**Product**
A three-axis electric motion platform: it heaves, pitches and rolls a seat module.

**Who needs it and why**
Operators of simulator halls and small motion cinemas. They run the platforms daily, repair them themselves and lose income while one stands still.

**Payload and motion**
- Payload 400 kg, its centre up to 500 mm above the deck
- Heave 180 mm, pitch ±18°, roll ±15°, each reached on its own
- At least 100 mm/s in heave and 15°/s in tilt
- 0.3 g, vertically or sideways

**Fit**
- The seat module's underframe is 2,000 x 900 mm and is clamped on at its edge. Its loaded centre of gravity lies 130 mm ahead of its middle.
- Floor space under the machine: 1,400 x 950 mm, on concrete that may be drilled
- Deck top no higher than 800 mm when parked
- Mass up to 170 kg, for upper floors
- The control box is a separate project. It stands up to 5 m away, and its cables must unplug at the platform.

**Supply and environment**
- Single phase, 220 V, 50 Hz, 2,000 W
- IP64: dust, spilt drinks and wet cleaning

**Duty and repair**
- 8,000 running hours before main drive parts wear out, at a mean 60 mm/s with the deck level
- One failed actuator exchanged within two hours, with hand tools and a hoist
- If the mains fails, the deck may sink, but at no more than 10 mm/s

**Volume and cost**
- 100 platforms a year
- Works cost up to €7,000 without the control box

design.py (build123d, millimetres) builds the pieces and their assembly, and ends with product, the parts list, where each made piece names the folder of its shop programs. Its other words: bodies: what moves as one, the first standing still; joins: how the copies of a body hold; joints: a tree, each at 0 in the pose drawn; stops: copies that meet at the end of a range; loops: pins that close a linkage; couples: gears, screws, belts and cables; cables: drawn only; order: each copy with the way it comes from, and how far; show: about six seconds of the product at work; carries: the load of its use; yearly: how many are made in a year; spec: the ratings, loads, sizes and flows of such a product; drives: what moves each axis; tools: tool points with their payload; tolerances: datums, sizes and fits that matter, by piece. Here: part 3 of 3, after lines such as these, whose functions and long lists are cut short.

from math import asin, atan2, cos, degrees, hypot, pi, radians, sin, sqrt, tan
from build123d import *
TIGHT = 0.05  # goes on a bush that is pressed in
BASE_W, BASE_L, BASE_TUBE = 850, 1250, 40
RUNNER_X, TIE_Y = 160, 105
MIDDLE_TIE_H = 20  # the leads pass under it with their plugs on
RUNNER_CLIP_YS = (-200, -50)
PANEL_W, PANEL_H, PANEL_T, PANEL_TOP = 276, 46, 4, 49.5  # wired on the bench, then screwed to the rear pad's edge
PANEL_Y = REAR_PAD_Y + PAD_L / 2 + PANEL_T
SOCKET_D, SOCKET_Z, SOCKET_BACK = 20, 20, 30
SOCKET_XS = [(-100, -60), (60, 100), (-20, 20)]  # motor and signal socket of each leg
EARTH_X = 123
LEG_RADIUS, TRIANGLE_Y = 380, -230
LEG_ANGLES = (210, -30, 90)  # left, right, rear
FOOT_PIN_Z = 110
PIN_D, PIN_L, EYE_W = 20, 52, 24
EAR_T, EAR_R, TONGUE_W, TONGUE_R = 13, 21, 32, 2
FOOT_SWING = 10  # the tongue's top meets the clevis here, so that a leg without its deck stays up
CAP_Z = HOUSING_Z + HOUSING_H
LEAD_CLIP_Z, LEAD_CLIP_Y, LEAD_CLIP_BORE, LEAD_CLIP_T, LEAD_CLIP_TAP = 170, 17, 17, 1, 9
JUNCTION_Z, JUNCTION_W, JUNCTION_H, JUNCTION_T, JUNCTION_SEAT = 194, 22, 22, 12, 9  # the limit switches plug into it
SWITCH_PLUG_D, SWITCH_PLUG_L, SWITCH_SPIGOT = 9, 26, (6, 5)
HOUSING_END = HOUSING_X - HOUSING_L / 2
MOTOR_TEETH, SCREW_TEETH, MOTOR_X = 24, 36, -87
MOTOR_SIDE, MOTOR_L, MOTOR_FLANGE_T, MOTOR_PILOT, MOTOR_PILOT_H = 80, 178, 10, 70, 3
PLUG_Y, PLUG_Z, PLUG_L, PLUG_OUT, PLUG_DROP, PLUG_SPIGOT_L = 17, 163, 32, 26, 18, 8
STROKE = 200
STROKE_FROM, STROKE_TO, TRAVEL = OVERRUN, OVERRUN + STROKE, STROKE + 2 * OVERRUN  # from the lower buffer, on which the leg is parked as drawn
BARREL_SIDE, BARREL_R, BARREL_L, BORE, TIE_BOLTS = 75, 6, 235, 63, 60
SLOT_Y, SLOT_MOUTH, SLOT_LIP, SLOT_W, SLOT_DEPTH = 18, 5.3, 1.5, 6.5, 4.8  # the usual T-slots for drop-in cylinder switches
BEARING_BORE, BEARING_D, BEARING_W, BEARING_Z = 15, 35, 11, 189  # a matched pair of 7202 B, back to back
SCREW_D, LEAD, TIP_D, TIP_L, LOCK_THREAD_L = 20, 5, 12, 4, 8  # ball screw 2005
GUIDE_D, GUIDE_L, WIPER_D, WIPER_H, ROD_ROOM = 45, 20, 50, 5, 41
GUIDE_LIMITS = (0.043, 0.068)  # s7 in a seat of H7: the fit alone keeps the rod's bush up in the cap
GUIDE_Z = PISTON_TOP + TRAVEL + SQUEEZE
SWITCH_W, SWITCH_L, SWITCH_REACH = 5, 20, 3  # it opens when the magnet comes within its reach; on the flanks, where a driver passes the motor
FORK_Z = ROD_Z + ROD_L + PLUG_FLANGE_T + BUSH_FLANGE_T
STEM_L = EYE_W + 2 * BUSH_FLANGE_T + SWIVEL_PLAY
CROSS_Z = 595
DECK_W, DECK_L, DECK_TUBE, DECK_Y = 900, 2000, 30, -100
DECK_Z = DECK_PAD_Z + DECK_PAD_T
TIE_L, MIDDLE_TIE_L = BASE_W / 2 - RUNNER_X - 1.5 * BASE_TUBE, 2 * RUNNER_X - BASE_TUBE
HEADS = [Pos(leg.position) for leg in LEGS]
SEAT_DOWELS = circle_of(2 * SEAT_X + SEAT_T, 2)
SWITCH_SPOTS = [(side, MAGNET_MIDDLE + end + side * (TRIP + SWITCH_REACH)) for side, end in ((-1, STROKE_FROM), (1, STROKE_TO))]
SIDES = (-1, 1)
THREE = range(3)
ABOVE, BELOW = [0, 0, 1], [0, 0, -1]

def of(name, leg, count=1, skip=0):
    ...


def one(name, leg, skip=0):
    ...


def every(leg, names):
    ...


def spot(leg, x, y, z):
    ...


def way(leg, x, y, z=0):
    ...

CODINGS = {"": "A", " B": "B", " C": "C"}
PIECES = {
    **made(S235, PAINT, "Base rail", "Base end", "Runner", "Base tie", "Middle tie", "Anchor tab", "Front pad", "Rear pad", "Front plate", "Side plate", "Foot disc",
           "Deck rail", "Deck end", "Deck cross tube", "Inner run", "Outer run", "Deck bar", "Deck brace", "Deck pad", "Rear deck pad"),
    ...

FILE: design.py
DECK_TUBES = {"Deck rail": 2, "Deck end": 2, "Deck cross tube": 4, "Inner run": 4, "Outer run": 4, "Deck bar": 1, "Deck brace": 4, "Deck pad": 2, "Rear deck pad": 1}
BODIES = {"base": ["Base rail-1"], "deck": every(0, DECK_TUBES) + ["Deck earth stud-1", "Earth nut-2"]}
for n in THREE:
    BODIES[f"cylinder {n + 1}"] = every(n, {
        "Clevis": 1, "Clevis screw": 4, "Foot bush": 2, "Belt cover": 1, "Cover screw": 6, "Cover dowel": 2, "Cover cord": 1, "Belt housing": 1,
        "Rating plate": 1, "Motor": 1, "Motor screw": 4, "Nut bar": 2, "Belt": 1, "Dust seal": 1, "Bearing outer ring": 2, "Rear cap": 1, "Retainer": 1, "Retainer screw": 6,
        "Buffer ring": 1, "Front buffer": 1, "Barrel": 1, "O-ring": 2, "Tie screw": 4, "Barrel nipple": 1, "Port plug": 1, "Breather": 1, "Limit switch": 2, "Front cap": 1, "Cap screw": 4, "Rod bush": 1,
        "Wiper": 1, "Motor plug": 1, "Encoder plug": 1, "Switch junction": 1, "Junction screw": 1, "Switch plug": 2, "Lead clip": 1, "Clip screw": 1}) + [one("Pin nipple", n, 12)]
    BODIES[f"rotor {n + 1}"] = every(n, {"Motor rotor": 1, "Motor key": 1, "Motor pulley": 1, "End washer": 1, "End screw": 1})
    BODIES[f"screw {n + 1}"] = every(n, {"Ball screw": 1, "Screw key": 1, "Screw pulley": 1, "Locknut": 1, "Seal sleeve": 1, "Bearing inner ring": 2, "Tip stop": 1,
                                         "Stop washer": 1, "Stop screw": 1})
    BODIES[f"rod {n + 1}"] = every(n, {"Rod": 1, "Piston": 1, "Ball nut": 1, "Nut ring": 1, "Nut screw": 1, "Nut nipple": 1, "Guide strip": 2, "Magnet": 1, "Guide key": 2, "Key screw": 2,
                                       "Rod plug": 1, "Rod set screw": 2}) + of("Hinge bush", n, 2, 6)
    BODIES[f"fork {n + 1}"] = every(n, {"Fork": 1, "Hinge pin": 1, "Circlip": 2}) + [one("End washer", n, 3), one("End screw", n, 3), one("Pin nipple", n), one("Pin nipple", n, 9)]
    BODIES[f"cross {n + 1}"] = of("Cross shaft", n) + of("Hinge bush", n, 2) + of("Pin nipple", n, 2, 3)
    BODIES["deck"] += every(n, {"Seat": 2, "Seat bush": 2, "Joint plate": 1, "Seat dowel": 2, "Seat screw": 4, "Deck bolt": 4})

# MIG welds; those on top of the deck and of the triangle are ground flush.
WELDS = {
    "Base end-1": ["Base rail-1", "Base rail-2", "Runner-1", "Runner-2"], "Base end-2": ["Base rail-1", "Base rail-2", "Runner-1", "Runner-2"],
    **{f"Base tie-{k + 1}": [f"Base rail-{k % 2 + 1}", f"Runner-{k % 2 + 1}"] for k in range(4)},
    **{f"Anchor tab-{k + 1}": [f"Base rail-{k % 2 + 1}", "Base end-1" if k < 2 else f"Base tie-{k + 1}"] for k in range(4)},
    "Middle tie-1": ["Runner-1", "Runner-2"], "Rear pad-1": ["Runner-1", "Runner-2"],
    "Front pad-1": ["Base rail-1", "Base rail-2", "Runner-1", "Runner-2"],
    "Front plate-1": ["Side plate-1", "Side plate-2"], "Side plate-1": ["Side plate-2"],
    "Foot disc-1": ["Front plate-1", "Side plate-1"], "Foot disc-2": ["Front plate-1", "Side plate-2"], "Foot disc-3": ["Side plate-1", "Side plate-2"],
    **{name: ["Deck rail-1", "Deck rail-2"] for name in every(0, {"Deck end": 2, "Deck cross tube": 4})},
    **{f"Inner run-{k + 1}": of("Deck cross tube", k // 2, 2) for k in range(4)},
    **{f"Outer run-{k + 1}": [one("Deck end", k // 2), f"Deck cross tube-{1 + 3 * (k // 2)}"] for k in range(4)},
    "Deck bar-1": ["Deck cross tube-2", "Deck cross tube-3"],
    **{f"Deck brace-{k + 1}": ["Deck bar-1", one("Deck rail", k // 2)] for k in range(4)},
    "Deck pad-1": ["Deck cross tube-2", "Deck brace-2"], "Deck pad-2": ["Deck cross tube-2", "Deck brace-3"], "Rear deck pad-1": ["Deck bar-1", "Deck cross tube-3"],
}
JOINS = [[a, b, "weld"] for a, others in WELDS.items() for b in others]
for n in THREE:
    for kind, parts, host in [
        ("press", of("Foot bush", n, 2), "Clevis"), ("press", of("Hinge bush", n, 2), "Cross shaft"), ("press", of("Hinge bush", n, 2, 6), "Rod plug"),
        ("press", of("Port plug", n), "Barrel"), ("press", of("Foot dowel", n), "Foot disc"), ("press", of("Cover dowel", n, 2), "Belt housing"),
        ("press", of("Dust seal", n), "Rear cap"), ("press", of("Rod bush", n) + of("Wiper", n), "Front cap"),
        ("snap", of("Buffer ring", n), "Retainer"), ("snap", of("Front buffer", n), "Front cap"),
        ("snap", of("Circlip", n, 2), "Hinge pin"),
        ("glue", of("Piston", n), "Rod"),  # retaining compound fills the play of its seat and seals the grease way; the nut ring holds it on the collar
        ("glue", of("Magnet", n), "Piston"), ("glue", of("Rating plate", n), "Belt housing"), ("clamp", of("Limit switch", n, 2), "Barrel"),
        # Plugs are pushed on, then locked by their coupling rings
        ("press", of("Motor plug", n) + of("Encoder plug", n), "Motor"), ("press", of("Switch plug", n, 2), "Switch junction"),
    ]:
        JOINS += [[part, one(host, n), kind] for part in parts]
    JOINS += [[part, seat, "press"] for name in ("Seat bush", "Seat dowel") for part, seat in zip(of(name, n, 2), of("Seat", n, 2))]
# Screws, dowels and the threads of rod and nut ring are set with locking compound, which also seals their holes; the earth studs stay bare. It is not listed
# Flange sealant closes the metal faces under motor, motor screws, rear cap, barrel and clevis. It is not listed

# The drives lift the legs off their lower buffers and then work from STROKE_FROM to STROKE_TO; a tripped switch leaves 4 mm to stop in, of which 2 are needed.
JOINTS, COUPLES, STOPS = [], [], []
for n in THREE:
    k, centre = n + 1, spot(n, 0, 0, CROSS_Z)
    JOINTS += [
        {"name": f"foot {k}", "type": "hinge", "on": "base", "moves": f"cylinder {k}", "at": spot(n, 0, 0, FOOT_PIN_Z), "axis": way(n, 0, 1), "range": [-FOOT_SWING, FOOT_SWING]},
        {"name": f"stroke {k}", "type": "slide", "on": f"cylinder {k}", "moves": f"rod {k}", "at": spot(n, 0, 0, GUIDE_Z), "axis": ABOVE, "range": [0, STROKE_TO]},
        {"name": f"screw {k}", "type": "hinge", "on": f"cylinder {k}", "moves": f"screw {k}", "at": spot(n, 0, 0, BEARING_Z + BEARING_W), "axis": ABOVE},
        {"name": f"motor {k}", "type": "hinge", "on": f"cylinder {k}", "moves": f"rotor {k}", "at": spot(n, MOTOR_X, 0, CAP_Z), "axis": ABOVE},
        {"name": f"swivel {k}", "type": "hinge", "on": f"rod {k}", "moves": f"fork {k}", "at": spot(n, 0, 0, FORK_Z - STEM_L / 2), "axis": ABOVE},
        {"name": f"roll pin {k}", "type": "hinge", "on": f"fork {k}", "moves": f"cross {k}", "at": centre, "axis": [0, 1, 0], "range": [-35, 35]},
    ]
    COUPLES += [
        {"follows": f"screw {k}", "drive": f"stroke {k}", "ratio": -360 / LEAD, "between": [one("Ball screw", n), one("Ball nut", n)], "unit": True},
        {"follows": f"motor {k}", "drive": f"screw {k}", "ratio": SCREW_TEETH / MOTOR_TEETH, "between": [one("Motor pulley", n), one("Screw pulley", n)], "belt": one("Belt", n)},
    ]
    STOPS += [{"joint": f"stroke {k}", "at": end, "between": [one("Piston", n), one(buffer, n)]} for end, buffer in ((0, "Buffer ring"), (TRAVEL, "Front buffer"))]
JOINTS.append({"name": "pitch pin", "type": "hinge", "on": "cross 3", "moves": "deck", "at": spot(2, 0, 0, CROSS_Z), "axis": [1, 0, 0], "range": [-35, 35]})


def put(parts, way_in=ABOVE, travel=60):
    return {"put": [parts] if isinstance(parts, str) else parts, "from": way_in, "travel": travel}


def back(vector):
    return [-v for v in vector]


def from_both_sides(pair, side, travel=15):
    return [put(pair[0], side, travel), put(pair[1], back(side), travel)]


def pinned(name, clips, side):
    return [put(name, side, PIN_L + 15), *from_both_sides(clips, side)]


def group(name, steps, way_in=ABOVE, travel=60):
    """Built aside, then put in."""
    return [{"group": name, "steps": steps}, put("@" + name, way_in, travel)]


def cylinder_steps(n):
    k, out, side = n + 1, way(n, 1, 0), way(n, 0, 1)
    p, many = (lambda name: one(name, n)), (lambda name, count: of(name, n, count))
    piston = [put(p("Piston")), {"put": [p("Magnet"), *many("Guide strip", 2)], "in_place": "wound"}, *from_both_sides(many("Guide key", 2), out),
              *from_both_sides(many("Key screw", 2), out, 20), put(p("Nut nipple"), back(side), 15)]
    # The piston enters the barrel on the bench, where fingers reach the strips at the entry cone.
    spindle = [put([p("Ball screw"), p("Ball nut")]), put(p("Tip stop")), put(p("Stop washer")), put(p("Stop screw")), put(p("Rod"), ABOVE, 280),
               *group(f"piston {k}", piston, ABOVE, 340), put(p("Nut screw"), side, 20), put(p("Nut ring"), BELOW, 80), put(p("Barrel"), ABOVE, 350)]
    front = [put(p("Front cap")), put(p("Rod bush"), BELOW), put(p("Front buffer"), BELOW), put(p("Wiper")), put(one("Pin nipple", n, 12), back(out), 10)]
    motor = [put([p("Motor"), p("Motor rotor")]), put(p("Motor key"), side, 15)]
    # The endless belt is laid round both pulleys, and the three go on the shafts together with the motor slid in; it is then drawn back and screwed tight.
    drive = [put(p("Motor pulley")), {"put": [p("Belt")], "in_place": "wound"}, put(p("Screw pulley"))]
    # The bushes are drawn into the ears from the gap between them.
    clevis = [put(p("Clevis")), *[{"put": [bush], "path": [[v * (EAR_T + 1) for v in inward], [0, 0, -50]]} for bush, inward in zip(many("Foot bush", 2), (back(side), side))]]
    swivel = [put(p("Rod plug")), *from_both_sides(of("Hinge bush", n, 2, 6), ABOVE), put(p("Fork")), put(one("End washer", n, 3), BELOW), put(one("End screw", n, 3), BELOW),
              put(one("Pin nipple", n, 9), [0, 1, 0], 10)]
    return [
        put(p("Rear cap")), put(p("Dust seal"), BELOW), *[put(list(pair), ABOVE, 70) for pair in zip(many("Bearing outer ring", 2), many("Bearing inner ring", 2))],
        put(p("Retainer")), put(many("Retainer screw", 6), BELOW), put(p("Buffer ring")), put(many("O-ring", 2)[0]),
        *group(f"spindle {k}", spindle, ABOVE, 110), put(p("Seal sleeve"), BELOW), put(p("Screw key"), side, 15),
        put(p("Belt housing"), BELOW), put(many("Tie screw", 4), BELOW, 110), put(p("Port plug"), back(side), 10),
        put(many("O-ring", 2)[1]), *group(f"front cap {k}", front, ABOVE, 80), put(many("Cap screw", 4)),
        put(p("Barrel nipple"), back(side), 10), put(p("Breather"), back(out), 10),
        *group(f"motor {k}", motor), put(many("Nut bar", 2), BELOW), put(many("Motor screw", 4), ABOVE, 200),
        *group(f"belt drive {k}", drive, BELOW), put(p("Locknut"), BELOW), put(p("End washer"), BELOW), put(p("End screw"), BELOW),
        put(p("Cover cord"), BELOW), put(many("Cover dowel", 2), BELOW), put(p("Belt cover"), BELOW), put(many("Cover screw", 6), BELOW),
        *group(f"clevis {k}", clevis, BELOW), put(many("Clevis screw", 4), BELOW), put(p("Rating plate"), out, 10),
        *from_both_sides(many("Limit switch", 2)[::-1], side),
        put(p("Switch junction"), back(out), 10), put(p("Junction screw"), back(out), 20), *from_both_sides(many("Switch plug", 2)[::-1], side),
        put([p("Motor plug"), p("Encoder plug")], back(out), 15), put(p("Lead clip"), back(out), 10), put(p("Clip screw"), back(out), 15),
        *group(f"swivel {k}", swivel), *from_both_sides(many("Rod set screw", 2), out),
    ]


def head_steps(n):
    steps = [put(one("Cross shaft", n)), *from_both_sides(of("Hinge bush", n, 2), [0, 1, 0]), *from_both_sides(of("Pin nipple", n, 2, 3), [1, 0, 0])]
    for seat, bush, seat_dowel, x in zip(of("Seat", n, 2), of("Seat bush", n, 2), of("Seat dowel", n, 2), (1, -1)):
        steps += group(seat.lower(), [put(seat), put(bush, [-x, 0, 0], 25), put(seat_dowel)], [x, 0, 0], 30)
    return steps + [put(one("Joint plate", n)), put(of("Seat screw", n, 4))]


PANEL_STEPS = [put("Socket panel-1"), put([f"{kind} socket{suffix}-1" for kind in ("Motor", "Signal") for suffix in CODINGS], [0, 1, 0], 40), put(of("Socket nut", 0, 6), [0, -1, 0], 35),
               put("Earth stud-1", [0, 1, 0], 20), put("Earth lug-1", [0, -1, 0], 15), put("Earth nut-1", [0, -1, 0], 15)]
ORDER = [put(name) for name in every(0, {"Base rail": 2, "Base end": 2, "Runner": 2, "Base tie": 4, "Middle tie": 1, "Anchor tab": 4, "Front pad": 1, "Rear pad": 1})]
ORDER += [*group("socket panel", PANEL_STEPS, [0, 1, 0], 40), put(of("Panel screw", 0, 3), [0, 1, 0], 20)]
ORDER += [put(of(name, k, 2, 3), [-s, 0, 0], 15) for k, s in enumerate(SIDES) for name in ("Lead clip", "Clip screw")]
ORDER += [*group("triangle", [put(name) for name in every(0, {"Front plate": 1, "Side plate": 2, "Foot disc": 3})]), put(of("Spring washer", 0, 6)),
          put(of("Plate bolt", 0, 6))]
for n in THREE:
    ORDER += [put(one("Foot dowel", n)), put(one("Foot eye", n)), put(of("Foot screw", n, 4)), *group(f"leg {n + 1}", cylinder_steps(n)),
              put(one("Foot pin", n), way(n, 0, -1), 65), put(one("Pin cap", n), way(n, 0, 1), 25), put(one("Pin bolt", n), way(n, 0, 1), 40)]
# The heads are dowelled and bolted to the deck on the bench. Under the hoisted deck each leg is then swung up from its stop and takes one pin.
DECK_STEPS = [put(name, BELOW if "pad" in name else ABOVE) for name in every(0, DECK_TUBES)] + [put("Deck earth stud-1"), put("Earth nut-2", BELOW)]
for n in THREE:
    DECK_STEPS += [*group(f"head {n + 1}", head_steps(n), BELOW), put(of("Deck bolt", n, 4), BELOW)]
ORDER += group("deck frame", DECK_STEPS, ABOVE, 80)
for n in THREE:
    ORDER += [*pinned(one("Hinge pin", n), of("Circlip", n, 2), [0, 1, 0]), put(one("Pin nipple", n), [0, 1, 0], 10)]

# The control box, with its three drives, motion board, contactor and stop button, stands apart; its three 5 m cable sets plug into the socket panel.
# 220 V 50 Hz mains, 2000 W, feeds the three drives through a 16 A breaker and the contactor; the stop button ramps the drives to a halt and then opens it.
# Each drive watches its motor's current and trips on overload; a trip of one stops all three.
# Drive n, 220 V, 4 A rated and 12 A peak: U, V, W and earth by motor socket n and a 4 x 1.5 mm2 lead (7 mm) to motor n.
# The motors have no holding brakes. Each drive has a dynamic brake: a relay whose normally closed contacts short U, V and W on stop, trip or loss of mains.
# Shorted, a motor resists with 0.12 N m for each rad/s, so a leg under 2500 N (1.05 N m) settles on its buffer at 5 mm/s.
# Drive n, 5 V 0.2 A: by signal socket n and a screened lead (6 mm) to encoder n.
# 24 V 0.1 A from the box: by signal socket n and a 4-core lead (4.5 mm) to switch junction n, by two plugged 3-core leads (3 mm) to the lower and upper switch,
# and back to the overtravel inputs of drive n.
# The earth pins of the motor sockets are wired to the stud on the panel; the panel is plated, and its seat on the rear pad is left bare.
# The leads are made up with the panel on the bench and lie open in their clips, so that each comes out with the machine standing.
# The deck has no electrics, but an earth stud of its own; the lead to it comes with the harness of the seat or cabin
CLIP_OUT = LEAD_CLIP_T + LEAD_CLIP_BORE / 2
CLIP_X = HOUSING_END - CLIP_OUT
BUNDLE = [(7, -2, -3.8), (6, -2, 3.4), (4.5, 3.5, 0)]  # motor, encoder and junction lead: its diameter and its place in the bundle


def on_cylinder(n, points):
    return [[f"cylinder {n + 1}", spot(n, *point), way(n, *heading)] for point, heading in points]


def switch_lead(n, k):
    """From the switch along its slot and round the motor's foot to its plug."""
    (s, z), inward = SWITCH_SPOTS[k], (-1, 0, 0)
    slot, gap, flank = s * (BARREL_SIDE - SLOT_DEPTH) / 2, -SLOT_Y - 22, s * (MOTOR_SIDE / 2 + 4)
    if k == 0:
        points = [((-SLOT_Y, slot, z + SWITCH_L / 2), ABOVE), ((-SLOT_Y, flank - 2 * s, z + 38), ABOVE), ((gap + 11, flank - 2 * s, z + 49), inward),
                  ((gap, flank - 2 * s, z + 38), BELOW)]
    else:
        points = [((-SLOT_Y, slot, z - SWITCH_L / 2), BELOW), ((-SLOT_Y, slot, 330), BELOW), ((-SLOT_Y, flank - 2 * s, 300), BELOW)]
    points += [((gap, flank, 240), BELOW), ((gap - 24, flank, CAP_Z + 4), inward), ((HOUSING_END + 20, flank, CAP_Z + 4), inward),
               ((HOUSING_END - 7, s * 52, CAP_Z - 3), (-0.5, 0, -1)), ((HOUSING_END - JUNCTION_T / 2, s * (JUNCTION_W / 2 + SWITCH_PLUG_L), JUNCTION_Z), (0, -s, 0))]
    return {"d": 3, "finish": "black rubber", "through": on_cylinder(n, points)}


def lead_on_leg(k):
    """From plug or junction to the clip, as (x, y, z) and heading."""
    _, dx, dy = BUNDLE[k]
    if k < 2:
        points = [(MOTOR_X - MOTOR_SIDE / 2 - PLUG_OUT, SIDES[k] * PLUG_Y, CAP_Z + PLUG_Z - PLUG_DROP), (HOUSING_END - JUNCTION_T - 4, dy, JUNCTION_Z - 2)]
    else:
        points = [(CLIP_X + dx, dy, JUNCTION_Z + 2 - JUNCTION_H / 2)]
    return [(point, BELOW) for point in points + [(CLIP_X + dx, dy, LEAD_CLIP_Z - 4), (CLIP_X + dx, dy, LEAD_CLIP_Z - 10)]]


def trunk(n):
    """The middle of a leg's bundle, from the slack loop to the space behind the sockets."""
    aft, low = (0, 1, 0), (BASE_TUBE - MIDDLE_TIE_H) / 2
    under_tie = [((sum(SOCKET_XS[n]) / 2, TIE_Y + side * 25, low), aft) for side in SIDES]
    if n == 2:
        return [((0, -32, 120), (0, -1, -0.6)), ((0, -68, 64), BELOW), ((0, -15, low), aft), *under_tie]
    s = SIDES[n]
    clips = [((s * (MIDDLE_TIE_L / 2 - CLIP_OUT), y + side * 8, BASE_TUBE / 2 + LEAD_CLIP_Y), aft) for y in RUNNER_CLIP_YS for side in SIDES]
    return [((s * 165, -330, 112), (-s, 0.2, -0.8)), ((s * 124, -295, 56), (-s * 0.1, 0.8, -1)), *clips, *under_tie]


def lead(n, k):
    d, dx, dy = BUNDLE[k]
    through = on_cylinder(n, lead_on_leg(k))
    offset, before = Vector(dx, dy, 0).rotate(Axis.Z, LEG_ANGLES[n]), Vector(BELOW)
    for point, heading in trunk(n):
        ahead = Vector(heading).normalized()
        if before.cross(ahead).length > 1e-6:
            offset = offset.rotate(Axis((0, 0, 0), before.cross(ahead)), before.get_angle(ahead))
        through.append(["base", list(Vector(point) + offset), list(ahead)])
        before = ahead
    through.append(["base", [SOCKET_XS[n][k > 0], PANEL_Y - SOCKET_BACK, SOCKET_Z + (-1, 3, -3)[k]], [0, 1, 0]])
    return {"d": d, "finish": "black rubber", "through": through}


def earth_wire(n):
    x, back_y, z = SOCKET_XS[n][0], PANEL_Y - SOCKET_BACK, SOCKET_Z + 11
    points = [([EARTH_X, PANEL_Y - PANEL_T - 2, z], [0, -1, 0]), ([EARTH_X - 14, back_y - 12 - 3 * n, z + 3], [-1, 0, 0]), ([x + 14, back_y - 12 - 3 * n, z + 3], [-1, 0, 0]),
              ([x, back_y, SOCKET_Z + 5], [0, 1, 0])]
    return {"d": 2.5, "finish": "green plastic", "through": [["base", *point] for point in points]}


def strokes(left, right, rear, seconds):
    return {"move": {f"stroke {n + 1}": STROKE_FROM + stroke for n, stroke in enumerate((left, right, rear))}, "seconds": seconds}


product = {
    "name": "3-DOF electric motion platform",
    "yearly": 100,
    "pieces": PIECES,
    "bodies": BODIES,
    "joins": JOINS,
    "joints": JOINTS,
    "loops": [{"between": [f"cross {n + 1}", "deck"], "at": list((HEADS[n] * Pos(x, y, CROSS_Z)).position), "axis": [1, 0, 0]} for n in (0, 1) for x, y in SEAT_DOWELS],  # one at each trunnion
    "couples": COUPLES,
    "stops": STOPS,
    "drives": [{"joint": f"stroke {n + 1}", "by": [one("Motor", n), one("Motor rotor", n)], "rated": 4000, "peak": 12000, "speed": 125, "brake": False} for n in THREE],
    # The payload is centred over the triangle, its centre 500 above the deck at most: at full pitch the rear leg then bears 3200 N.
    # It stands by itself, but 140 kg on the deck's front edge would tip it: before use four M12 anchors go through the tabs. 400 kg there pull 0.8 kN on each rear one.
    "tools": [{"on": "Deck bar-1", "at": [0, TRIANGLE_Y, DECK_Z + DECK_TUBE], "payload_kg": 400}],
    "cables": [lead(n, k) for n in THREE for k in THREE] + [switch_lead(n, k) for n in THREE for k in range(2)] + [earth_wire(n) for n in THREE],
    "order": ORDER,
    "tolerances": {
        "Front cap": {"features": [{"at": [GUIDE_D / 2, 0, 0], "size": "H7"}]},
        "Rod bush": {"features": [{"at": [(GUIDE_D + TIGHT) / 2, 0, z], "size": [round(limit - TIGHT, 3) for limit in GUIDE_LIMITS]} for z in (2, GUIDE_L - 2)]},
    },
    "show": [strokes(STROKE, STROKE, STROKE, 1.6), strokes(60, 60, STROKE, 1.2), strokes(STROKE, STROKE, 60, 1.2), strokes(STROKE, 50, 125, 1.2),
             strokes(50, STROKE, 125, 1.2), strokes(0, 0, 0, 1.6)],
    "carries": [{"on": ["Deck cross tube-2", "Deck cross tube-3", "Deck rail-1", "Deck rail-2"], "newtons": 3924}],
    "spec": {"grams": 145000, "size": [DECK_W, DECK_L, DECK_Z + DECK_TUBE], "volts": 220, "watts": 2000, "ip": 64},
}
